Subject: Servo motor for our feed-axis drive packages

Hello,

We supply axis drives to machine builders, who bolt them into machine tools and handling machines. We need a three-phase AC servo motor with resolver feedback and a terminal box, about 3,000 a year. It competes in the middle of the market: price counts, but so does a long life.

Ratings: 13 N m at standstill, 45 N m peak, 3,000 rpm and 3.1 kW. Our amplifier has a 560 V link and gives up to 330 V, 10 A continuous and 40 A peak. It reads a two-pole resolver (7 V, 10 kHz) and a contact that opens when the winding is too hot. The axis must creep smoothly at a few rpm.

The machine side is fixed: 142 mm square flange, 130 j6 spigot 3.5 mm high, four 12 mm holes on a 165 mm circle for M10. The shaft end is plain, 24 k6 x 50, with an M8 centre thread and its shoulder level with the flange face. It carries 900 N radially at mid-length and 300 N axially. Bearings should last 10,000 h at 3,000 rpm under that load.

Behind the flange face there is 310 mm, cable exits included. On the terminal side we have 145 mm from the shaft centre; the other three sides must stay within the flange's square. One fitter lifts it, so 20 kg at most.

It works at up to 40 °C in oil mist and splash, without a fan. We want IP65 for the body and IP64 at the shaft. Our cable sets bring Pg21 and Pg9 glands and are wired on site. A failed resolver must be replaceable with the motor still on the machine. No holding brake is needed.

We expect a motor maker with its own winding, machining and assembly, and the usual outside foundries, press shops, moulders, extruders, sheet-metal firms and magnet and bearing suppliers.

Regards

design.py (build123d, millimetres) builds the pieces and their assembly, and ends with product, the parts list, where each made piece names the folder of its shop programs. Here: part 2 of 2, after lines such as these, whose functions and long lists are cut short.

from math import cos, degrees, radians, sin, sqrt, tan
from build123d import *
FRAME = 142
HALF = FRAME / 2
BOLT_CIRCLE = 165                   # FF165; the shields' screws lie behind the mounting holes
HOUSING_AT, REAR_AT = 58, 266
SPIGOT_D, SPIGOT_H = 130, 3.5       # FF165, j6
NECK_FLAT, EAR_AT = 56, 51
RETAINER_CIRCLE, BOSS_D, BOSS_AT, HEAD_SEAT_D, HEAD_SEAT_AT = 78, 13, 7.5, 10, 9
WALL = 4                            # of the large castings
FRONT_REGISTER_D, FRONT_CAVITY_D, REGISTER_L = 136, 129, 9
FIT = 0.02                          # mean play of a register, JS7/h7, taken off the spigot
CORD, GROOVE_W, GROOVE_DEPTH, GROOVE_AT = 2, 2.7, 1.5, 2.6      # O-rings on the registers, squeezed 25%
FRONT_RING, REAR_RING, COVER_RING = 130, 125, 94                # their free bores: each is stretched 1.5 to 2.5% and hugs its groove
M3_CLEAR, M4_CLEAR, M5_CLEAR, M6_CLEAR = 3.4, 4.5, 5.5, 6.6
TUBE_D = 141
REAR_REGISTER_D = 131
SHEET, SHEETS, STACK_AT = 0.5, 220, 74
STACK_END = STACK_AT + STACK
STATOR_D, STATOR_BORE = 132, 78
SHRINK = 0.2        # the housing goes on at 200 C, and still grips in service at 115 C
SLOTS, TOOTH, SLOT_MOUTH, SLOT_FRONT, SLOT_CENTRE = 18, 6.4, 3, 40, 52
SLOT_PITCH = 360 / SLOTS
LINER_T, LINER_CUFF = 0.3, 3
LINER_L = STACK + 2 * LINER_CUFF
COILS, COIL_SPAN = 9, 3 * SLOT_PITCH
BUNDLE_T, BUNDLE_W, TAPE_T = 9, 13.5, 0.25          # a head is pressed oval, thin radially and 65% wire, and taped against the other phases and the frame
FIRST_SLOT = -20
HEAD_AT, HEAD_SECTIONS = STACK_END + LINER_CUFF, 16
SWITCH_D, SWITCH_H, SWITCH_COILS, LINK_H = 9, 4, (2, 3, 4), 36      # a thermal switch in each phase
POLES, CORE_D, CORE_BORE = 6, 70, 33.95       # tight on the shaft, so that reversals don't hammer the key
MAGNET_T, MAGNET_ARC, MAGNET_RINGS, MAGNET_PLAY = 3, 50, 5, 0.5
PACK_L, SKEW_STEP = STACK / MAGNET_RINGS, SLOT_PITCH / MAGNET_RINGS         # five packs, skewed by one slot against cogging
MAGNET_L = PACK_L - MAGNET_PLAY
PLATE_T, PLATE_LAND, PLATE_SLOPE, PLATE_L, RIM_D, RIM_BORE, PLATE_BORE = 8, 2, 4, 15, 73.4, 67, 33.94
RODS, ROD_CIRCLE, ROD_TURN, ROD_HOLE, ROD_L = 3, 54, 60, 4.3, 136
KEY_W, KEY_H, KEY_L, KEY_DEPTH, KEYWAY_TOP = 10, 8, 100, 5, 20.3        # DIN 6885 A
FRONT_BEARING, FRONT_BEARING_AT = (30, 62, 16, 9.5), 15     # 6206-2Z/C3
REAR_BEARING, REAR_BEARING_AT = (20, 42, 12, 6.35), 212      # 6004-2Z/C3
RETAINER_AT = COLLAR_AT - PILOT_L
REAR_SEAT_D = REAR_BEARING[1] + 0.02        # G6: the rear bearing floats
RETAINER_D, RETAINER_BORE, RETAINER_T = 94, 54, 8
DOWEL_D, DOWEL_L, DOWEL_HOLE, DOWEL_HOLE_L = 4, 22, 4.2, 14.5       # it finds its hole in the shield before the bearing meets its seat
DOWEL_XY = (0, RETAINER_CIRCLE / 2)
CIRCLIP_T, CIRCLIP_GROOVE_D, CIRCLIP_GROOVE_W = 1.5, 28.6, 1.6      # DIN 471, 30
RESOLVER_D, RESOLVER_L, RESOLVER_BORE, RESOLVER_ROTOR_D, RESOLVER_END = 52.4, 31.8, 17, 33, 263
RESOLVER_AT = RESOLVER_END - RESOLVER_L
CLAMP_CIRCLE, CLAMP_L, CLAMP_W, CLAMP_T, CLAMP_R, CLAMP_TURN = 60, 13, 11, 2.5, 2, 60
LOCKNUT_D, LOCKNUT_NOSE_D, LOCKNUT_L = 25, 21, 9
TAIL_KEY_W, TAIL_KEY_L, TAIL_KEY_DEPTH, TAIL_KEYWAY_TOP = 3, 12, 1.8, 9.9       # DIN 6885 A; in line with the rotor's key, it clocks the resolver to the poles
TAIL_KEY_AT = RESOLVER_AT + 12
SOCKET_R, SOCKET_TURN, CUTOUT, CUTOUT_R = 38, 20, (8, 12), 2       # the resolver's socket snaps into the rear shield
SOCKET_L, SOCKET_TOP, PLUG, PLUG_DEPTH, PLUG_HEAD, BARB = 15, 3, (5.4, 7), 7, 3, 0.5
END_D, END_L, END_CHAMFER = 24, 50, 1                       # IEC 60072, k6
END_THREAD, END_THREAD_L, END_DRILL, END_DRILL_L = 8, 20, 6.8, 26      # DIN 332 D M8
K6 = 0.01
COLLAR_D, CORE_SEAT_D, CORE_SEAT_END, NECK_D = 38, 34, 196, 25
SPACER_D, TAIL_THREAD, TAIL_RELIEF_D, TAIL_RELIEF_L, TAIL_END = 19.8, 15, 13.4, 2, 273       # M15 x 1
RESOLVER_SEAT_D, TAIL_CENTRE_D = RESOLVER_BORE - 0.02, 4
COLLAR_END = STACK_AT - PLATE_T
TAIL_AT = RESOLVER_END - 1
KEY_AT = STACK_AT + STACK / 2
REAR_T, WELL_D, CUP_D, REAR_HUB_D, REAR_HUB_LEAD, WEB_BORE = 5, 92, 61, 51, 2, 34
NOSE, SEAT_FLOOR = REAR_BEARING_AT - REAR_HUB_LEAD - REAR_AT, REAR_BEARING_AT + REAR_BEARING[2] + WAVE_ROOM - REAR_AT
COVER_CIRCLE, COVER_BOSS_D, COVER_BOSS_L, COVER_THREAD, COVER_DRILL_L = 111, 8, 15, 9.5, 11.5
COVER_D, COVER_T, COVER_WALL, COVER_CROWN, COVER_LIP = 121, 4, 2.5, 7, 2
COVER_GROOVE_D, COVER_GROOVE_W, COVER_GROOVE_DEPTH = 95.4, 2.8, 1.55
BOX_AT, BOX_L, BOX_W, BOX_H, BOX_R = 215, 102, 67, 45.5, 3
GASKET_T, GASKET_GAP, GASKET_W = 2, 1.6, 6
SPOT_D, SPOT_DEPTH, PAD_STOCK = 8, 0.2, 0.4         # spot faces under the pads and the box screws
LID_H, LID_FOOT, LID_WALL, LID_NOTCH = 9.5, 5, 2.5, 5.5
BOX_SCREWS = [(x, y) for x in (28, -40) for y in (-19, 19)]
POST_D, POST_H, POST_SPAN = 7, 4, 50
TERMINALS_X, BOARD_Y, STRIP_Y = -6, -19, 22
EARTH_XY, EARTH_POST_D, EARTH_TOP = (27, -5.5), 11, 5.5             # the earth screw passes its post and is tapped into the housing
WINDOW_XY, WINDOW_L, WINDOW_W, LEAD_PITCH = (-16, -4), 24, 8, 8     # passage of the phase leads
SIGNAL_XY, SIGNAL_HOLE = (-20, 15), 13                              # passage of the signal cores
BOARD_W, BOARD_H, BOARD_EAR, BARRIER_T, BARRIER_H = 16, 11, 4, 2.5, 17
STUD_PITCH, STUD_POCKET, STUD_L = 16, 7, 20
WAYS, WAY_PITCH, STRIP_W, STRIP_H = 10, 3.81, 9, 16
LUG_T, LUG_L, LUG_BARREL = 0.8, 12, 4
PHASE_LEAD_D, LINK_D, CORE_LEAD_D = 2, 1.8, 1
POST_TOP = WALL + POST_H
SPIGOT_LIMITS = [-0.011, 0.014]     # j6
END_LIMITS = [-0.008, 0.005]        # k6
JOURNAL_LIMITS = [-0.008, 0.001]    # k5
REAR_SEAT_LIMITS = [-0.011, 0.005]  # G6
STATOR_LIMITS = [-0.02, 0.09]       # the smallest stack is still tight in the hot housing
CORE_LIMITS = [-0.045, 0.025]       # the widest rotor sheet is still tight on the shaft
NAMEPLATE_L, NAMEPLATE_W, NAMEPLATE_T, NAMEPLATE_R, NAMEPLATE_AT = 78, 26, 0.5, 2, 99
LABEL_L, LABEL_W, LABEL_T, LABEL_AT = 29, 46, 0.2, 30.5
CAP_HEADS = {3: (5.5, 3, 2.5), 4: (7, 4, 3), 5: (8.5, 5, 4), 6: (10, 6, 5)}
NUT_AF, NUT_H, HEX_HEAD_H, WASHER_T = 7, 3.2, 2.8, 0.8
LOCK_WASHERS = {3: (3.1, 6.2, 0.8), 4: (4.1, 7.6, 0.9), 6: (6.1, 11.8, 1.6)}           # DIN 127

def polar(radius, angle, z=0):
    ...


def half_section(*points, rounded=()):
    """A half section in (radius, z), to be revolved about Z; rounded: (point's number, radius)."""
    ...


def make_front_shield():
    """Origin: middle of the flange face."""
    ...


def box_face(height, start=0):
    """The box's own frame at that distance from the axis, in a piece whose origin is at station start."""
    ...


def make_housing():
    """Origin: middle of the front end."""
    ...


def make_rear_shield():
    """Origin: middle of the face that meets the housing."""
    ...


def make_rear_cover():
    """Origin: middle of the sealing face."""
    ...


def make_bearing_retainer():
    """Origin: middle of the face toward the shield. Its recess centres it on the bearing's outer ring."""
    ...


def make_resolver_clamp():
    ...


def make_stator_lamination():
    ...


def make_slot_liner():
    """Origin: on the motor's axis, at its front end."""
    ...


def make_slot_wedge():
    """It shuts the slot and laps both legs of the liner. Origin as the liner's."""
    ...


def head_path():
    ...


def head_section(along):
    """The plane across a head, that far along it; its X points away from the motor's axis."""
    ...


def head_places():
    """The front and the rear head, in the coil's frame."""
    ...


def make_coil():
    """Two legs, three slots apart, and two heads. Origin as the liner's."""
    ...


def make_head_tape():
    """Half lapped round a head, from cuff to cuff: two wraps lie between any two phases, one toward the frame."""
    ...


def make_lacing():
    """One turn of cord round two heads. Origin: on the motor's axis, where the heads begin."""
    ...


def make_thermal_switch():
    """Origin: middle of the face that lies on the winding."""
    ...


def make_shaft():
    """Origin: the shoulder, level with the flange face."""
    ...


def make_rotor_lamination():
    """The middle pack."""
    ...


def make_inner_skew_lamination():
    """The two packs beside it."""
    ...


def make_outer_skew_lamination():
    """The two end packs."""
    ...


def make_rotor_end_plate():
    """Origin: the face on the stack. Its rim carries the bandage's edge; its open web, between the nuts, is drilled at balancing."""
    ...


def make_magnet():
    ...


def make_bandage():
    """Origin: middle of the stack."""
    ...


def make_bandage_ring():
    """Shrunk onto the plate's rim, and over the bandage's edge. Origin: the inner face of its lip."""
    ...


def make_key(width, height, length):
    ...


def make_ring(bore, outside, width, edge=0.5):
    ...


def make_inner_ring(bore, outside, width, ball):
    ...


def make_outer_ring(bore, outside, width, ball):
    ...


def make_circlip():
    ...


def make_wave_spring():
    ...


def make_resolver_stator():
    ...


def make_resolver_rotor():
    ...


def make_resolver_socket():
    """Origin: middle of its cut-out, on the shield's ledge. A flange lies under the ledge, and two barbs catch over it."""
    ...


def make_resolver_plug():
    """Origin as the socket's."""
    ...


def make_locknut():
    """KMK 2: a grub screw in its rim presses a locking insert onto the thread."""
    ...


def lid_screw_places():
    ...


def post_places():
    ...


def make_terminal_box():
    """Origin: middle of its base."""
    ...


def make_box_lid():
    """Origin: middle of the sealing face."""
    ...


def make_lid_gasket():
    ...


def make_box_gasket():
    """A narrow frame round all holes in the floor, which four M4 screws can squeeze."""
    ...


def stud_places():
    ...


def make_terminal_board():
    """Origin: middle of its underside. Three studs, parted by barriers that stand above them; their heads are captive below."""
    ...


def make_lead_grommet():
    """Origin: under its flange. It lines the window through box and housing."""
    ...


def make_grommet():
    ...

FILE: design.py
def make_signal_strip():
    """The motor's cores end in the ports on -X; the feedback cable's go into spring clamps from above."""
    with BuildPart() as strip:
        Box(STRIP_W, WAYS * WAY_PITCH + 1, STRIP_H, align=(Align.CENTER, Align.CENTER, Align.MIN))
        chamfer(strip.edges().filter_by(Axis.Y).group_by(Axis.Z)[-1], 1)
        with BuildSketch():
            SlotOverall(POST_SPAN + 6, POST_D, rotation=90)
            with GridLocations(0, POST_SPAN, 1, 2):
                Circle(M3_CLEAR / 2, mode=Mode.SUBTRACT)
        extrude(amount=BOARD_EAR)
        with BuildSketch(Plane.XY.offset(STRIP_H)), GridLocations(0, WAY_PITCH, 1, WAYS):
            with Locations((-1.5, 0)):
                Circle(1.3)
            with Locations((2, 0)):
                Rectangle(1.6, 2.6)
        extrude(amount=-4, mode=Mode.SUBTRACT)
        with BuildSketch(Plane.YZ.offset(-STRIP_W / 2)), Locations((0, STRIP_H / 2)), GridLocations(WAY_PITCH, 0, WAYS, 1):
            Rectangle(2.4, 2.4)
        extrude(amount=1, mode=Mode.SUBTRACT)
    return strip.part


def make_ring_lug():
    """DIN 46234 4-1.5; the barrel points to -X."""
    with BuildPart() as lug:
        with BuildSketch():
            Circle(4)
            Rectangle(LUG_L - 4, 3.5, align=(Align.MAX, Align.CENTER))
            Circle(4.3 / 2, mode=Mode.SUBTRACT)
        extrude(amount=LUG_T)
        with BuildSketch(Plane.YZ.offset(-LUG_L)), Locations((0, LUG_BARREL / 2 + 0.1)):
            Circle(LUG_BARREL / 2)
        extrude(amount=5)
    return lug.part


# ---------------------------------------------------------------- labels

def make_nameplate():
    """Origin: on the motor's axis; it lies on +Y, curved to the housing."""
    half_angle = degrees(NAMEPLATE_W / TUBE_D)
    with BuildPart() as plate:
        with BuildSketch(Plane.XZ.rotated((0, 0, 90 - half_angle))), Locations((TUBE_D / 2, 0)):
            Rectangle(NAMEPLATE_T, NAMEPLATE_L, align=(Align.MIN, Align.CENTER))
        revolve(axis=Axis.Z, revolution_arc=2 * half_angle)
        fillet(plate.edges().sort_by(SortBy.LENGTH)[:4], NAMEPLATE_R)
    return plate.part


def make_warning_label():
    with BuildPart() as label:
        with BuildSketch():
            RectangleRounded(LABEL_L, LABEL_W, 1)
        extrude(amount=LABEL_T)
    return label.part


# ---------------------------------------------------------------- standard parts

def make_cap_screw(d, length):
    head_d, head_h, key = CAP_HEADS[d]
    with BuildPart() as screw:
        revolve(half_section((0, -length), (0.4 * d, -length), (d / 2, 0.1 * d - length), (d / 2, 0), (head_d / 2, 0),
                             (head_d / 2, 0.9 * head_h), (head_d / 2 - 0.1 * head_h, head_h), (0, head_h)), Axis.Z)
        with BuildSketch(Plane.XY.offset(head_h)):
            RegularPolygon(key / 2, 6, major_radius=False)
        extrude(amount=-0.55 * head_h, mode=Mode.SUBTRACT)
    return screw.part


def make_hexagon(height, shank=0):
    """An M4 nut, or with a shank an M4 hexagon screw."""
    with BuildPart() as hexagon:
        with BuildSketch():
            RegularPolygon(NUT_AF / 2, 6, major_radius=False)
        extrude(amount=height)
        revolve(half_section((0, 0), (3.45, 0), (4.2, 0.45), (4.2, height - 0.45), (3.45, height), (0, height)), Axis.Z, mode=Mode.INTERSECT)
        if shank:
            Cylinder(4 / 2, shank, align=(Align.CENTER, Align.CENTER, Align.MAX))
        else:
            Hole(4 / 2)
    return hexagon.part


def make_tie_rod():
    with BuildPart() as rod:
        Cylinder(4 / 2, ROD_L, align=(Align.CENTER, Align.CENTER, Align.MAX))
        chamfer(rod.edges().filter_by(GeomType.CIRCLE), 0.45)
    return rod.part


def make_dowel():
    with BuildPart() as dowel:
        Cylinder(DOWEL_D / 2, DOWEL_L, align=(Align.CENTER, Align.CENTER, Align.MIN))
        chamfer(dowel.edges().filter_by(GeomType.CIRCLE), 0.4)
    return dowel.part


def make_lock_washer(d):
    bore, outside, thickness = LOCK_WASHERS[d]
    with BuildPart() as washer:
        with BuildSketch():
            Circle(outside / 2)
            Circle(bore / 2, mode=Mode.SUBTRACT)
            Rectangle(outside, 0.5, align=(Align.MIN, Align.CENTER), mode=Mode.SUBTRACT)
        extrude(amount=thickness)
    return washer.part


def make_o_ring(seat):
    """As stretched onto a seat of that diameter."""
    with BuildPart() as ring:
        Torus((seat + CORD) / 2, CORD / 2)
    return ring.part


if __name__ == "__main__":
    MOTOR = Plane(origin=(0, 0, HALF), x_dir=(-1, 0, 0), z_dir=(0, 1, 0)).location
    BOX = MOTOR * box_face(HALF + GASKET_GAP).location
    LID = BOX * Pos(Z=BOX_H + GASKET_GAP)
    BOARD = BOX * Pos(TERMINALS_X, BOARD_Y, POST_TOP) * Rot(Z=-90)
    STRIP = BOX * Pos(TERMINALS_X, STRIP_Y, POST_TOP) * Rot(Z=90)
    EARTH = BOX * Pos(*EARTH_XY, EARTH_TOP)
    SOCKET = MOTOR * Pos(Z=RESOLVER_END) * Rot(Z=SOCKET_TURN) * Pos(X=SOCKET_R)
    FLIP = Rot(X=180)
    SQUEEZE = (GASKET_T - GASKET_GAP) / 2
    LINER_AT = STACK_AT - LINER_CUFF
    PACK = SHEETS // MAGNET_RINGS
    LAND_AT = (GROOVE_AT + GROOVE_W + REGISTER_L) / 2       # a register bears beyond its O-ring

    def at(station, turn=0):
        return MOTOR * Pos(Z=station) * Rot(Z=turn)

    def round_about(station, circle, count, first):
        return [at(station, first + 360 * k / count) * Pos(X=circle / 2) for k in range(count)]

    slot_angles = [FIRST_SLOT + k * SLOT_PITCH for k in range(SLOTS)]
    coil_angles = [FIRST_SLOT + (k - 1) * 2 * SLOT_PITCH for k in range(COILS)]
    studs = [BOARD * place for place in stud_places()]
    lid_seats = [LID * Pos(Z=LID_FOOT) * place for place in lid_screw_places()]
    front_corners, rear_corners = [p * FLIP for p in round_about(EAR_AT, BOLT_CIRCLE, 4, 45)], round_about(REAR_AT + REAR_T, BOLT_CIRCLE, 4, 45)
    clamps = round_about(RESOLVER_END, CLAMP_CIRCLE, 3, CLAMP_TURN)
    skews = [(k - MAGNET_RINGS // 2) * SKEW_STEP for k in range(MAGNET_RINGS)]
    poles = [(STACK_AT + k * PACK_L + MAGNET_PLAY / 2, 360 * pole / POLES + skew) for k, skew in enumerate(skews) for pole in range(POLES)]
    packs = [[at(STACK_AT + k * PACK_L + n * SHEET) * (Pos(Z=SHEET) * FLIP if skew < 0 else Pos()) for n in range(PACK)] for k, skew in enumerate(skews)]
    # seats of the screws and nuts that stand on a lock washer
    cover_seats = round_about(REAR_AT + REAR_T + COVER_T, COVER_CIRCLE, 4, 45)
    box_seats = [BOX * Pos(x, y, WALL - SPOT_DEPTH) for x, y in BOX_SCREWS]
    rod_seats = [*[p * FLIP for p in round_about(COLLAR_END, ROD_CIRCLE, RODS, ROD_TURN)], *round_about(STACK_END + PLATE_T, ROD_CIRCLE, RODS, ROD_TURN)]
    earth_seat = EARTH * Pos(Z=2 * WASHER_T)
    clamp_seats = [p * Pos(Z=CLAMP_T) for p in clamps]
    board_seats = [BOX * Pos(x, y, POST_TOP + BOARD_EAR) for x, y in post_places()]
    ON_M3, ON_M4, ON_M6 = (Pos(Z=LOCK_WASHERS[d][2]) for d in (3, 4, 6))
    # on each stud: a base nut, the winding's lug, a lock washer and a nut; then two washers for the supply's lug, a lock washer and a nut
    base_seats = [p * Pos(Z=BOARD_H) for p in studs]
    lug_seats = [p * Pos(Z=NUT_H + LUG_T) for p in base_seats]
    supply_seats = [p * ON_M4 * Pos(Z=NUT_H) for p in lug_seats]
    terminal_seats = [p * Pos(Z=2 * WASHER_T) for p in supply_seats]
    crown = max((head_path() @ (k / 200) for k in range(201)), key=lambda p: p.Z)
    ties = [place for a in coil_angles for place in (at(LINER_AT, a + SLOT_PITCH / 2) * FLIP, at(HEAD_AT, a + SLOT_PITCH / 2))]
    switches = [at(HEAD_AT + BUNDLE_W / 2 + TAPE_T, coil_angles[k]) * Pos(crown) for k in SWITCH_COILS]

    stator_sheet, liner, wedge = make_stator_lamination(), make_slot_liner(), make_slot_wedge()
    middle_sheet, inner_sheet, outer_sheet = make_rotor_lamination(), make_inner_skew_lamination(), make_outer_skew_lamination()
    coil, tape, lacing, switch = make_coil(), make_head_tape(), make_lacing(), make_thermal_switch()
    magnet, end_plate, bandage_ring = make_magnet(), make_rotor_end_plate(), make_bandage_ring()
    rod, nut, stud, lug, clamp = make_tie_rod(), make_hexagon(NUT_H), make_hexagon(HEX_HEAD_H, STUD_L), make_ring_lug(), make_resolver_clamp()
    m6, m5, m4, long_m4, m3 = (make_cap_screw(*size) for size in ((6, 25), (5, 30), (4, 12), (4, 16), (3, 10)))
    lock6, lock4, lock3, washer = make_lock_washer(6), make_lock_washer(4), make_lock_washer(3), make_ring(4.3, 9, WASHER_T, 0)

    assembly = Compound(children=[
        at(HOUSING_AT) * make_housing(),  # Housing-1
        at(0) * make_front_shield(),  # Front shield-1
        at(REAR_AT) * make_rear_shield(),  # Rear shield-1
        at(REAR_AT + REAR_T) * make_rear_cover(),  # Rear cover-1
        *[p * lock6 for p in front_corners + rear_corners],  # Shield washer
        *[p * ON_M6 * m6 for p in front_corners + rear_corners],  # Shield screw
        *[p * ON_M4 * m4 for p in cover_seats],  # Cover screw
        *[p * lock4 for p in [*rod_seats, *cover_seats, *box_seats, *lug_seats, *terminal_seats, earth_seat, *lid_seats]],  # Lock washer
        *[p * lock3 for p in clamp_seats + board_seats],  # Small lock washer
        at(HOUSING_AT + GROOVE_AT + GROOVE_W / 2) * make_o_ring(FRONT_REGISTER_D - 2 * GROOVE_DEPTH),  # Front O-ring-1
        at(REAR_AT - GROOVE_AT - GROOVE_W / 2) * make_o_ring(REAR_REGISTER_D - 2 * GROOVE_DEPTH),  # Rear O-ring-1
        at(REAR_AT + REAR_T + COVER_GROOVE_DEPTH / 2) * make_o_ring(COVER_GROOVE_D),  # Cover O-ring-1
        *[at(STACK_AT + k * SHEET) * stator_sheet for k in range(SHEETS)],  # Stator lamination
        *[at(LINER_AT, a) * liner for a in slot_angles],  # Slot liner
        *[at(LINER_AT, a) * wedge for a in slot_angles],  # Slot wedge
        *[at(LINER_AT, a) * coil for a in coil_angles],  # Coil
        *[at(LINER_AT, a) * place * tape for a in coil_angles for place in head_places()],  # Head tape
        *[place * lacing for place in ties],  # Lacing
        *[place * switch for place in switches],  # Thermal switch
        at(0) * make_shaft(),  # Shaft-1
        at(KEY_AT) * Pos(X=CORE_SEAT_D / 2 - KEY_DEPTH) * Rot(Y=90) * make_key(KEY_W, KEY_H, KEY_L),  # Rotor key-1
        at(TAIL_KEY_AT) * Pos(X=RESOLVER_SEAT_D / 2 - TAIL_KEY_DEPTH) * Rot(Y=90) * make_key(TAIL_KEY_W, TAIL_KEY_W, TAIL_KEY_L),  # Resolver key-1
        *[p * outer_sheet for p in packs[0] + packs[4]],  # Outer skew lamination
        *[p * inner_sheet for p in packs[1] + packs[3]],  # Inner skew lamination
        *[p * middle_sheet for p in packs[2]],  # Rotor lamination
        *[p * end_plate for p in (at(STACK_AT) * FLIP, at(STACK_END))],  # Rotor end plate
        *[p * rod for p in round_about(KEY_AT + ROD_L / 2, ROD_CIRCLE, RODS, ROD_TURN)],  # Tie rod
        *[p * ON_M4 * nut for p in rod_seats],  # Tie rod nut
        *[at(*pole) * magnet for pole in poles[0::2]],  # Magnet
        *[at(*pole) * magnet for pole in poles[1::2]],  # South magnet
        at(KEY_AT) * make_bandage(),  # Bandage-1
        *[p * bandage_ring for p in (at(STACK_AT - PLATE_L) * FLIP, at(STACK_END + PLATE_L))],  # Bandage ring
        at(FRONT_BEARING_AT) * make_inner_ring(*FRONT_BEARING),  # Front bearing inner-1
        at(FRONT_BEARING_AT) * make_outer_ring(*FRONT_BEARING),  # Front bearing outer-1
        at(FRONT_BEARING_AT - CIRCLIP_T) * make_circlip(),  # Circlip-1
        at(RETAINER_AT) * make_bearing_retainer(),  # Bearing retainer-1
        at(RETAINER_AT + RETAINER_T - DOWEL_L) * Pos(*DOWEL_XY) * make_dowel(),  # Retainer dowel-1
        *[p * FLIP * m5 for p in round_about(HEAD_SEAT_AT, RETAINER_CIRCLE, 4, 45)],  # Retainer screw
        at(REAR_BEARING_AT) * make_inner_ring(*REAR_BEARING),  # Rear bearing inner-1
        at(REAR_BEARING_AT) * make_outer_ring(*REAR_BEARING),  # Rear bearing outer-1
        at(REAR_BEARING_AT + REAR_BEARING[2]) * make_wave_spring(),  # Wave spring-1
        at(RESOLVER_AT) * make_resolver_stator(),  # Resolver stator-1
        at(RESOLVER_AT) * make_resolver_rotor(),  # Resolver rotor-1
        at(RESOLVER_END) * make_locknut(),  # Locknut-1
        *[p * clamp for p in clamps],  # Resolver clamp
        *[p * ON_M3 * m3 for p in clamp_seats],  # Clamp screw
        SOCKET * make_resolver_socket(),  # Resolver socket-1
        SOCKET * make_resolver_plug(),  # Resolver plug-1
        BOX * Pos(*SIGNAL_XY) * make_grommet(),  # Grommet-1
        BOX * Pos(Z=-GASKET_GAP - SQUEEZE) * make_box_gasket(),  # Box gasket-1
        BOX * make_terminal_box(),  # Terminal box-1
        *[p * ON_M4 * m4 for p in box_seats],  # Box screw
        BOX * Pos(*WINDOW_XY, WALL) * make_lead_grommet(),  # Lead grommet-1
        BOARD * make_terminal_board(),  # Terminal board-1
        *[p * Pos(Z=STUD_POCKET) * FLIP * stud for p in studs],  # Terminal stud
        *[p * Pos(Z=NUT_H) * lug for p in base_seats],  # Ring lug
        *[p * nut for p in base_seats + [s * ON_M4 for s in lug_seats + terminal_seats]],  # Terminal nut
        *[p * Pos(Z=k * WASHER_T) * washer for k in range(2) for p in supply_seats],  # Terminal washer
        *[EARTH * Pos(Z=k * WASHER_T) * washer for k in range(2)],  # Earth washer
        earth_seat * ON_M4 * long_m4,  # Earth screw-1
        STRIP * make_signal_strip(),  # Signal strip-1
        *[p * ON_M3 * m3 for p in board_seats],  # Board screw
        LID * Pos(Z=-GASKET_GAP - SQUEEZE) * make_lid_gasket(),  # Lid gasket-1
        LID * make_box_lid(),  # Box lid-1
        *[p * ON_M4 * long_m4 for p in lid_seats],  # Lid screw
        at(NAMEPLATE_AT) * make_nameplate(),  # Nameplate-1
        at(LABEL_AT) * Pos(X=HALF) * Rot(Y=90) * make_warning_label(),  # Warning label-1
    ])

    def copies(name, count, first=1):
        return [f"{name}-{k}" for k in range(first, first + count)]

    def made(folder, material, finish):
        return {"folder": folder, "material": material, "finish": finish}

    def thread(male, d, pitch, start, end):
        return {"male": male, "d": d, "pitch": pitch, "from": list(start), "to": list(end)}

    FRONT, REAR, LEFT, UP = [0, -1, 0], [0, 1, 0], [-1, 0, 0], [0, 0, 1]

    def put(names, way=None, travel=None, **more):
        return {"put": [names] if isinstance(names, str) else names, **({"from": way, "travel": travel} if way else {}), **more}

    def outward(angle):
        return [-cos(radians(angle)), 0, sin(radians(angle))]

    def lead(d, colour, *stations):
        """stations: (frame, point, direction), the last two in that frame."""
        through = [["frame", list((frame * Pos(point)).position), list(((frame * Pos(way)).position - frame.position).normalized())]
                   for frame, point, way in stations]
        return {"d": d, "finish": f"{colour} plastic", "through": through}

    def on_head(k, along, rise):
        """Where a lead leaves (rise 1) or meets (rise -1) the top of coil k's rear head."""
        path, frame = head_path(), at(HEAD_AT, coil_angles[k])
        return frame, path @ along + head_section(along).y_dir * (-BUNDLE_W / 2), (path % along) * 0.5 + Vector(0, 0, rise)

    def over_heads(angle, radius, way=1, height=LINK_H):
        return at(HEAD_AT + height, angle), (radius, 0, 0), (0, way, 0)

    def phase_lead(k, colour):
        """From the start of coil k through the grommet to the lug on stud k."""
        x, y = WINDOW_XY[0] + (k - 1) * LEAD_PITCH, WINDOW_XY[1]
        frame, start, _ = on_head(k, 0.36, 1)
        back, lean = ((0.3, 0.05), (3, 0.7), (5.5, 1.3))[k]
        across = [over_heads((k - 1) * 20 - 3, 54, 1 - k, BOX_AT - x - HEAD_AT + k)] if k != 1 else []
        return lead(PHASE_LEAD_D, colour, (frame, start, (0, 0, 1)), *across, (BOX, (x, y, -7), (0, 0, 1)), (BOX, (x, y, WALL + 2), (0, 0, 1)),
                    (studs[k], (-LUG_L - 7, -back, BOARD_H - 1.8), (0, lean, 1)), (studs[k], (-LUG_L, 0, BOARD_H + NUT_H + LUG_BARREL / 2), (1, 0, 0)))

    def series_link(k):
        """From the end of coil k to the start of the next coil of its phase."""
        return lead(LINK_D, "white", on_head(k, 0.64, 1), over_heads(coil_angles[k] + 62, 48), over_heads(coil_angles[k] + 90, 51.5),
                    over_heads(coil_angles[k] + 118, 55), on_head(k + 3, 0.36, -1))

    def star_link(k):
        return lead(LINK_D, "white", on_head(k, 0.66, 1), over_heads(coil_angles[k] + 60, 43.5), on_head(k + 1, 0.62, -1))

    def pin(k, z):
        return SOCKET, (2 * (k % 2 - 0.5), 2 * (k // 2 - 1), z), (0, 0, -1)

    def resolver_core(k, colour):
        """From the resolver's stator to its plug."""
        side, y, frame = k % 2 - 0.5, k // 2 - 1, at(RESOLVER_END, SOCKET_TURN)
        return lead(CORE_LEAD_D, colour, (frame, (20.5 - 1.2 * side, 1.2 * y, -2), (0, 0, 1)), (frame, (SOCKET_R - 6, 1.8 * y, 10.5 + 1.1 * side), (1, 0, 0)),
                    pin(k, SOCKET_TOP + PLUG_HEAD))

    def to_strip(k):
        """Through the housing's wall and the grommet to way k + 1."""
        x, y = SIGNAL_XY[0] + 1.2 * (k // 2 - 1.5), SIGNAL_XY[1] + 1.2 * (k % 2 - 0.5)
        way = -WAY_PITCH * (k - (WAYS - 1) / 2)
        return [(BOX, (x, y, -9), (0, 0, 1)), (BOX, (x, y, WALL + 1), (0, -0.2, 1)),
                (STRIP, (-STRIP_W / 2 - 4.5, way + 0.2 * (TERMINALS_X - x - way), STRIP_H / 2 - 4), (0.2, (way + x - TERMINALS_X) / 9, 1)),
                (STRIP, (1 - STRIP_W / 2, way, STRIP_H / 2), (1, 0, 0))]

    def socket_core(k, colour):
        """From the socket to the strip, the six in one glass sleeve; their loop lets the rear shield stand 35 off while the socket is snapped in or out."""
        loop = at(BOX_AT - SIGNAL_XY[0] + 1.2 * (k // 2 - 1), 62), (46 + 1.2 * (k % 2), 0, 0), (1, 0, 0)
        return lead(CORE_LEAD_D, colour, pin(k, SOCKET_TOP - SOCKET_L), over_heads(45, 38 + 1.2 * (k % 2), 1, 52 + 1.2 * (k // 2)), loop,
                    over_heads(38, 54 + 1.2 * (k % 2), -1, 47 + 1.2 * (k // 2)), *to_strip(k))

    def on_switch(k, side, rise):
        return switches[k], polar(2 * side, 120, SWITCH_H), polar(side * rise, 120, rise)

    def switch_cores():
        """Way 7, the three switches in series, way 8."""
        first, last = (coil_angles[k] + COIL_SPAN / 2 for k in SWITCH_COILS[::2])
        return [lead(CORE_LEAD_D, "orange", on_switch(0, -1, 1), over_heads(first - 15, 50, -1, LINK_H + 6), *to_strip(6)),
                *[lead(CORE_LEAD_D, "orange", on_switch(k, 1, 1), over_heads(first + (2 * k + 1) * SLOT_PITCH, 51.5, 1, LINK_H + 5), on_switch(k + 1, -1, -1))
                  for k in range(2)],
                lead(CORE_LEAD_D, "orange", on_switch(2, 1, 1), *[over_heads(angle, 51.5, -1, LINK_H + 8) for angle in (last - 5, last - 50, first - 15)], *to_strip(7))]

    stator_sheets = copies("Stator lamination", SHEETS)
    rotor_sheets = [*copies("Outer skew lamination", PACK), *copies("Inner skew lamination", PACK), *copies("Rotor lamination", PACK),
                    *copies("Inner skew lamination", PACK, PACK + 1), *copies("Outer skew lamination", PACK, PACK + 1)]
    lock_washers = iter(copies("Lock washer", 25))
    front_rod_washers, rear_rod_washers, cover_washers, box_washers, lug_washers, terminal_washers, lid_washers = (
        [next(lock_washers) for _ in range(count)] for count in (RODS, RODS, 4, 4, 3, 4, 4))
    magnets = [f"{('Magnet', 'South magnet')[k % 2]}-{k // 2 + 1}" for k in range(len(poles))]
    CORES = ("white", "brown", "yellow", "blue", "red", "black")
    MAGNET = f"NdFeB arc magnet N35UH, R38 x R35 x {MAGNET_L:g}, 50 degrees"
    PAINT, CAST, IRON, STEEL = "black paint", "aluminium A380", "electrical steel M400-50A", "structural steel S355"
    FRONT_BALLS, REAR_BALLS, RESOLVER = "ball bearing 6206-2Z/C3", "ball bearing 6004-2Z/C3", "frameless resolver, size 21, two poles, 7 V 10 kHz"

    product = {
        "name": "AC servo motor, 142 mm flange, 13 N m, 3000 rpm",
        "yearly": 3000,
        "pieces": {
            "Housing": made("housing", "aluminium 6063-T6", PAINT),
            "Front shield": made("front_shield", "aluminium A356", "#73706c aluminium"),
            "Rear shield": made("rear_shield", CAST, PAINT),
            "Rear cover": made("rear_cover", CAST, PAINT),
            "Terminal box": made("terminal_box", CAST, PAINT),
            "Box lid": made("box_lid", CAST, PAINT),
            "Shaft": {**made("shaft", "steel C45", "steel"), "threads": [thread(True, TAIL_THREAD, 1, (0, 0, TAIL_AT + TAIL_RELIEF_L), (0, 0, TAIL_END))]},
            "Stator lamination": made("stator_lamination", IRON, "steel"),
            "Rotor lamination": made("rotor_lamination", IRON, "steel"),
            "Inner skew lamination": made("inner_skew_lamination", IRON, "steel"),
            "Outer skew lamination": made("outer_skew_lamination", IRON, "steel"),
            "Slot liner": made("slot_liner", "PET", "white plastic"),       # liner and wedge are polyester faced with aramid paper, class F
            "Slot wedge": made("slot_wedge", "PET", "white plastic"),
            "Rotor end plate": made("rotor_end_plate", "aluminium 6061-T6", "aluminium"),
            "Bandage ring": made("bandage_ring", "aluminium 7075-T6", "aluminium"),
            "Bearing retainer": made("bearing_retainer", STEEL, "zinc steel"),
            "Resolver clamp": made("resolver_clamp", STEEL, "zinc steel"),
            "Terminal board": made("terminal_board", "bakelite", "black plastic"),
            "Lead grommet": made("lead_grommet", "rubber NBR", "black rubber"),
            "Box gasket": made("box_gasket", "rubber NBR", "black rubber"),
            "Lid gasket": made("lid_gasket", "rubber NBR", "black rubber"),
            "Nameplate": made("nameplate", "aluminium 1050-H14", "#3f8fb5 paint"),
            "Warning label": made("warning_label", "PET", "white plastic"),

            "Coil": {"bought": "enamelled copper winding wire 1.4 mm, grade 2, class F, 14.7 m (36 turns)", "material": "copper", "finish": "copper", "grams": 202},
            "Head tape": {"bought": "aramid insulating tape 0.13 x 12, class H, 3 kV a layer", "finish": "#d9c9a0 fabric", "grams": 0.7},
            "Lacing": {"bought": "braided polyester lacing cord 1 mm", "finish": "white fabric", "grams": 0.1},
            "Thermal switch": {"bought": "bimetal thermal switch, normally closed, 145 C, 250 V 2.5 A, in an insulating cap for 2.5 kV", "finish": "white plastic", "grams": 2},
            "Magnet": {"bought": f"{MAGNET}, north outside", "finish": "nickel", "grams": 15.4},
            "South magnet": {"bought": f"{MAGNET}, south outside", "finish": "nickel", "grams": 15.4},
            "Bandage": {"bought": "glass banding tape, epoxy prepreg, 0.3 x 20", "finish": "#6b6a45 plastic", "grams": 19},
            "Rotor key": {"bought": "parallel key DIN 6885 A 10 x 8 x 100", "material": "steel", "finish": "steel"},
            "Resolver key": {"bought": "parallel key DIN 6885 A 3 x 3 x 12", "material": "steel", "finish": "steel"},
            "Retainer dowel": {"bought": f"ISO2338 {DOWEL_D}x{DOWEL_L}"},
            "Tie rod": {"bought": f"ROD M4x{ROD_L}"},
            "Tie rod nut": {"bought": "ISO4032 M4"},
            "Front bearing inner": {"bought": FRONT_BALLS, "material": "steel", "finish": "steel", "grams": 60},
            "Front bearing outer": {"bought": FRONT_BALLS, "material": "steel", "finish": "steel", "grams": 140},
            "Rear bearing inner": {"bought": REAR_BALLS, "material": "steel", "finish": "steel", "grams": 22},
            "Rear bearing outer": {"bought": REAR_BALLS, "material": "steel", "finish": "steel", "grams": 47},
            "Circlip": {"bought": "circlip DIN 471 30 x 1.5", "material": "spring steel", "finish": "blackened steel", "flexible": True},
            "Wave spring": {"bought": "wave spring washer 41 x 34 x 0.5 for bearing 6004, 3.5 free, 100 N at 2", "material": "spring steel", "finish": "blackened steel", "flexible": True},
            "Resolver stator": {"bought": RESOLVER, "finish": "steel", "grams": 190},
            "Resolver rotor": {"bought": RESOLVER, "finish": "steel", "grams": 90},
            "Resolver socket": {"bought": "keyed panel socket, snap-in, 6 ways, 2 mm pitch, 125 C", "material": "PA6", "finish": "black plastic", "grams": 1.5},
            "Resolver plug": {"bought": "keyed latching plug, 6 ways, 2 mm pitch, 125 C", "material": "PA6", "finish": "white plastic", "grams": 0.6},
            "Locknut": {"bought": "self-locking shaft nut KMK 2, M15 x 1", "material": "steel", "finish": "steel", "threads": [thread(False, TAIL_THREAD, 1, (0, 0, 0), (0, 0, LOCKNUT_L))]},
            "Front O-ring": {"bought": f"ORING {FRONT_RING}x{CORD}", "material": "rubber NBR"},
            "Rear O-ring": {"bought": f"ORING {REAR_RING}x{CORD}", "material": "rubber NBR"},
            "Cover O-ring": {"bought": f"ORING {COVER_RING}x{CORD}", "material": "rubber NBR"},
            "Grommet": {"bought": "cable grommet 6 x 9 x 4", "material": "rubber NBR", "finish": "black rubber"},
            "Shield screw": {"bought": "ISO4762 M6x25", "finish": "blackened steel"},
            "Shield washer": {"bought": "spring lock washer DIN 127 B6", "material": "spring steel", "finish": "blackened steel"},
            "Retainer screw": {"bought": "ISO4762 M5x30", "finish": "blackened steel"},
            "Cover screw": {"bought": "ISO4762 M4x12"},
            "Box screw": {"bought": "ISO4762 M4x12"},
            "Lid screw": {"bought": "ISO4762 M4x16", "finish": "zinc steel"},
            "Lock washer": {"bought": "spring lock washer DIN 127 B4", "material": "spring steel", "finish": "zinc steel"},
            "Small lock washer": {"bought": "spring lock washer DIN 127 B3", "material": "spring steel", "finish": "zinc steel"},
            "Clamp screw": {"bought": "ISO4762 M3x10"},
            "Board screw": {"bought": "ISO4762 M3x10"},
            "Earth screw": {"bought": "ISO4762 M4x16", "finish": "zinc steel"},
            "Earth washer": {"bought": "ISO7089 M4", "finish": "zinc steel"},
            "Terminal stud": {"bought": f"ISO4017 M4x{STUD_L}", "material": "brass", "finish": "brass"},
            "Terminal nut": {"bought": "ISO4032 M4", "material": "brass", "finish": "brass"},
            "Terminal washer": {"bought": "ISO7089 M4", "material": "brass", "finish": "brass"},
            "Ring lug": {"bought": "ring terminal DIN 46234 M4, 1.5 mm2", "material": "copper", "finish": "tin"},
            "Signal strip": {"bought": "spring-clamp terminal strip, 10 ways, 3.81 mm pitch, 160 V 6 A, with flanges", "finish": "green plastic", "grams": 12},
        },
        "bodies": {
            "frame": ["Housing-1"],
            "rotor": ["Shaft-1", "Rotor key-1", "Resolver key-1", *rotor_sheets, *copies("Rotor end plate", 2), *copies("Tie rod", RODS), *copies("Tie rod nut", 2 * RODS),
                      *front_rod_washers, *rear_rod_washers, *magnets, "Bandage-1", *copies("Bandage ring", 2), "Front bearing inner-1", "Rear bearing inner-1", "Circlip-1",
                      "Resolver rotor-1", "Locknut-1"],
        },
        "joins": [
            *[[a, b, "weld"] for a, b in zip(stator_sheets, stator_sheets[1:])],        # six laser seams in the grooves along the stack
            *[[sheet, "Housing-1", "press"] for sheet in stator_sheets],                # shrunk in
            *[[name, stator_sheets[SHEETS // 2], "glue"] for name in copies("Slot liner", SLOTS)],
            *[[f"Coil-{k + 1}", f"Slot liner-{(2 * k - 2 + leg) % SLOTS + 1}", "glue"] for k in range(COILS) for leg in (0, 3)],
            *[[f"Slot wedge-{(2 * k - 2 + leg) % SLOTS + 1}", f"Coil-{k + 1}", "glue"] for k in range(COILS) for leg in (0, 3)],
            *[[name, f"Coil-{k // 2 + 1}", "glue"] for k, name in enumerate(copies("Head tape", 2 * COILS))],
            *[[name, f"Head tape-{(k - step) % (2 * COILS) + 1}", "tie"] for k, name in enumerate(copies("Lacing", 2 * COILS)) for step in (0, 2)],
            *[[name, f"Head tape-{2 * k + 2}", "glue"] for k, name in zip(SWITCH_COILS, copies("Thermal switch", 3))],
            *[[plate, "Shaft-1", "press"] for plate in copies("Rotor end plate", 2)],
            *[[sheet, "Shaft-1", "press"] for sheet in rotor_sheets],
            *[[name, rotor_sheets[k // POLES * PACK + PACK // 2], "glue"] for k, name in enumerate(magnets)],
            *[["Bandage-1", plate, "glue"] for plate in copies("Rotor end plate", 2)],
            *[[f"Bandage ring-{k}", under, "press"] for k in (1, 2) for under in (f"Rotor end plate-{k}", "Bandage-1")],
            *[[screw, "Front shield-1", "glue"] for screw in copies("Retainer screw", 4)],      # red sealant locks them and closes their holes
            ["Retainer dowel-1", "Bearing retainer-1", "press"],
            ["Front bearing inner-1", "Shaft-1", "press"],
            ["Rear bearing inner-1", "Shaft-1", "press"],
            ["Lead grommet-1", "Terminal box-1", "press"],      # 0.3 of rubber squeezed, under a flange
            ["Resolver socket-1", "Rear shield-1", "snap"],
            ["Resolver plug-1", "Resolver socket-1", "snap"],
            ["Nameplate-1", "Housing-1", "glue"],
            ["Warning label-1", "Front shield-1", "glue"],
        ],
        "joints": [{"name": "shaft", "type": "hinge", "on": "frame", "moves": "rotor", "at": [0, FRONT_BEARING_AT, HALF], "axis": FRONT}],
        "drives": [{"joint": "shaft", "by": [stator_sheets[SHEETS // 2], "Magnet-7"], "rated": 13, "peak": 45, "speed": 18000, "brake": False}],
        "tools": [{"on": "Shaft-1", "at": [0, -END_L / 2, HALF], "payload_kg": 90}],        # the radial load on the shaft end
        # The amplifier stands in a cabinet, with the stop circuit; its cables end in the terminal box.
        # Power: 3 x 330 V from a 560 V link, fused and limited in the amplifier, 8.3 A at standstill, 33 A peak: studs U, V, W, 1.5 mm2 leads,
        # three coils in series, star point. The amplifier's cables bring their own glands, which close the entries and take the pull.
        # Earth: a screw of its own, tapped into the housing; it clamps the earth lug, the post and its pad onto a spot face, all machined and unpainted.
        # Resolver: 7 V 10 kHz 50 mA from the amplifier on ways 1 and 2; sine on 3 and 4, cosine on 5 and 6, to its resolver input; plugged under the rear cover.
        # Thermal switches, one in each phase, in series: 24 V 10 mA on ways 7 and 8, to its temperature input; its I2t limit takes short overloads.
        # Ways 9 and 10 take the feedback cable's inner screens; the outer screens end in the glands, whose threads are bare. There is no brake and no fan.
        "cables": [
            *[phase_lead(k, colour) for k, colour in enumerate(("black", "blue", "red"))],
            *[series_link(k) for k in range(6)],
            *[star_link(k) for k in (6, 7)],
            *[core(k, colour) for core in (resolver_core, socket_core) for k, colour in enumerate(CORES)],
            *switch_cores(),
        ],
        "order": [
            {"group": "stator", "steps": [
                put(stator_sheets[0]),
                *[put(sheet, REAR, 5) for sheet in stator_sheets[1:]],
                put(copies("Slot liner", SLOTS), REAR, LINER_L),
                put(copies("Slot wedge", SLOTS), REAR, LINER_L),        # the inserter draws coils and wedges in at one stroke
                put(copies("Coil", COILS), in_place="wound"),
                *[put(name, in_place="wound") for name in copies("Head tape", 2 * COILS)],
                put(copies("Thermal switch", 3), REAR, 10),
                put(copies("Lacing", 2 * COILS), in_place="tied")]},
            {"group": "front bearing", "steps": [
                put("Bearing retainer-1"),
                put("Retainer dowel-1", REAR, DOWEL_L + 5),
                put(["Front bearing inner-1", "Front bearing outer-1"], FRONT, 20)]},
            {"group": "rotor", "steps": [
                put("Shaft-1"),
                put("Rotor end plate-1", REAR, 220),
                put("Rotor key-1", LEFT, 30),
                # the sheets are pressed on at 200 C, as one pack
                *[put(sheet, REAR, TAIL_END + 1 - STACK_AT - k * SHEET) for k, sheet in enumerate(rotor_sheets)],
                put("Rotor end plate-2", REAR, 90),
                put(copies("Tie rod", RODS), REAR, ROD_L + 5),
                put(front_rod_washers, FRONT, 15),
                put(rear_rod_washers, REAR, 15),
                put(copies("Tie rod nut", RODS), FRONT, 15),
                put(copies("Tie rod nut", RODS, RODS + 1), REAR, 15),
                *[put(name, outward(angle), 15) for name, (_, angle) in zip(magnets, poles)],        # north and south rows in turn
                put("Bandage-1", in_place="wound"),     # cured, then turned to size
                put("Bandage ring-1", FRONT, 120),
                put("Bandage ring-2", REAR, 85),
                # the rotor is balanced on its journals to G2.5 (20 g mm a plane): a hole 6 x 6 in a plate's web takes off 12 g mm
                put("Resolver key-1", LEFT, 10),
                put("@front bearing", FRONT, 90),
                put("Circlip-1", FRONT, 70),
                put(["Rear bearing inner-1", "Rear bearing outer-1"], REAR, 65),
                put("Front shield-1", FRONT, 120),      # drive end down, so that the retainer lies on the bearing
                put(copies("Retainer screw", 4), FRONT, 45),
                put("Front O-ring-1", REAR, 215)]},
            {"group": "rear shield", "steps": [
                put("Rear shield-1"),
                put("Rear O-ring-1", FRONT, 60),
                put("Wave spring-1", FRONT, 20),
                put("Resolver socket-1", FRONT, 20)]},      # snapped in last, on its cores from the box, with the shield 35 off the housing
            {"group": "cover", "steps": [
                put("Rear cover-1"),
                put("Cover O-ring-1", FRONT, 10)]},
            {"group": "board", "steps": [
                put("Terminal board-1"),
                put(copies("Terminal stud", 3), [1, 0, 0], 25),
                put(copies("Terminal nut", 3), LEFT, 20)]},
            {"group": "box", "steps": [
                put("Terminal box-1"),
                put("Grommet-1", LEFT, 50)]},
            put("Housing-1"),
            put("@stator", FRONT, 165),     # into the hot housing, to its shoulder, leads toward the box; the resolver is set to it later
            # the shrink opens the front register, so it has stock until now, and is finished true to the stator's bore
            # the box is wired while the housing's rear end is open, and a hand can guide each lead out
            put("Box gasket-1", LEFT, 10),
            put("@box", LEFT, 15),
            put(box_washers, LEFT, 55),
            put(copies("Box screw", 4), LEFT, 55),
            put("Lead grommet-1", LEFT, 55),
            put("@board", LEFT, 45),
            put("Signal strip-1", LEFT, 45),
            put(copies("Small lock washer", 4, 4), LEFT, 45),
            put(copies("Board screw", 4), LEFT, 45),
            put(copies("Ring lug", 3), LEFT, 45),       # crimped to the phase leads
            put(lug_washers, LEFT, 45),
            put(copies("Terminal nut", 3, 4), LEFT, 45),
            put([*copies("Terminal washer", 3), "Earth washer-1"], LEFT, 45),
            put([*copies("Terminal washer", 3, 4), "Earth washer-2"], LEFT, 45),
            put(terminal_washers, LEFT, 45),
            put([*copies("Terminal nut", 3, 7), "Earth screw-1"], LEFT, 55),
            put("@rotor", FRONT, 230),
            put(copies("Shield washer", 4), FRONT, 55),
            put(copies("Shield screw", 4), FRONT, 80),
            put("@rear shield", REAR, 65),
            put(copies("Shield washer", 4, 5), REAR, 10),
            put(copies("Shield screw", 4, 5), REAR, 30),
            put("Resolver rotor-1", REAR, 45),
            put("Locknut-1", REAR, 14),
            put("Resolver stator-1", REAR, 45),
            put("Resolver plug-1", REAR, 15),
            put(copies("Resolver clamp", 3), REAR, 12),
            put(copies("Small lock washer", 3), REAR, 12),
            # phasing: 8 A of direct current from U to V and W holds the rotor; the resolver's stator is turned until its sine is nil, within 0.3 degrees, and clamped
            put(copies("Clamp screw", 3), REAR, 20),
            put("@cover", REAR, 15),
            put(cover_washers, REAR, 10),
            put(copies("Cover screw", 4), REAR, 15),
            put("Lid gasket-1", LEFT, 10),
            put("Box lid-1", LEFT, 10),
            put(lid_washers, LEFT, 10),
            put(copies("Lid screw", 4), LEFT, 20),
            put("Nameplate-1", UP, 10),
            put("Warning label-1", LEFT, 10),
        ],
        "show": [{"move": {"shaft": 90}, "seconds": 0.8}, {"move": {"shaft": 180}, "seconds": 0.8},
                 {"move": {"shaft": 1260}, "seconds": 2.4, "steady": True}, {"move": {"shaft": 0}, "seconds": 2}],
        "stands": False,        # it is bolted on by its flange
        "mounted": ["Front shield-1"],
        "carries": [{"on": ["Shaft-1"], "newtons": 900}],
        # the registers and the stator's seat centre the rotor in the stator; the sheets' fits carry the torque; the dowel's seat is reamed
        "tolerances": {
            "Housing": {"features": [{"at": [0, FRONT_REGISTER_D / 2, LAND_AT], "size": "JS7"},
                                     {"at": [0, STATOR_D / 2, KEY_AT - HOUSING_AT], "size": "JS7"},
                                     {"at": [0, REAR_REGISTER_D / 2, REAR_AT - HOUSING_AT - LAND_AT], "size": "JS7"}]},
            "Front shield": {"features": [{"at": [0, (FRONT_REGISTER_D - FIT) / 2, HOUSING_AT + LAND_AT], "size": "js7"},
                                          {"at": [0, SPIGOT_D / 2, -SPIGOT_H / 2], "size": SPIGOT_LIMITS}]},
            "Rear shield": {"features": [{"at": [0, (REAR_REGISTER_D - FIT) / 2, -LAND_AT], "size": "js7"},
                                         {"at": [0, REAR_SEAT_D / 2, (NOSE + SEAT_FLOOR) / 2], "size": REAR_SEAT_LIMITS}]},
            "Shaft": {"features": [{"at": [0, (END_D + K6) / 2, -END_L / 2], "size": END_LIMITS},
                                   {"at": [0, (FRONT_BEARING[0] + K6) / 2, FRONT_BEARING_AT + FRONT_BEARING[2] / 2], "size": JOURNAL_LIMITS},
                                   {"at": [0, (REAR_BEARING[0] + K6) / 2, REAR_BEARING_AT + REAR_BEARING[2] / 2], "size": JOURNAL_LIMITS}]},
            "Stator lamination": {"features": [{"at": [(STATOR_D + SHRINK) / 2, 0, SHEET / 2], "size": STATOR_LIMITS}]},
            **{sheet: {"features": [{"at": [0, CORE_BORE / 2, SHEET / 2], "size": CORE_LIMITS}]}
               for sheet in ("Rotor lamination", "Inner skew lamination", "Outer skew lamination")},
            "Bearing retainer": {"features": [{"at": [*DOWEL_XY, RETAINER_T / 2], "size": "H7"}]},
        },
        "spec": {
            "grams": 17000,
            "size": [201, 330, FRAME],
            "volts": 330, "watts": 3100,
            "mates": [["Front shield-1", f"PCD {BOLT_CIRCLE}"], ["Shaft-1", f"M{END_THREAD}"]],
            "loads": [{"on": "Shaft-1", "newtons": 900, "way": [0, 0, -1], "at": [0, -END_L / 2, HALF]}, {"joint": "shaft", "newton_metres": 45}],
        },
    }
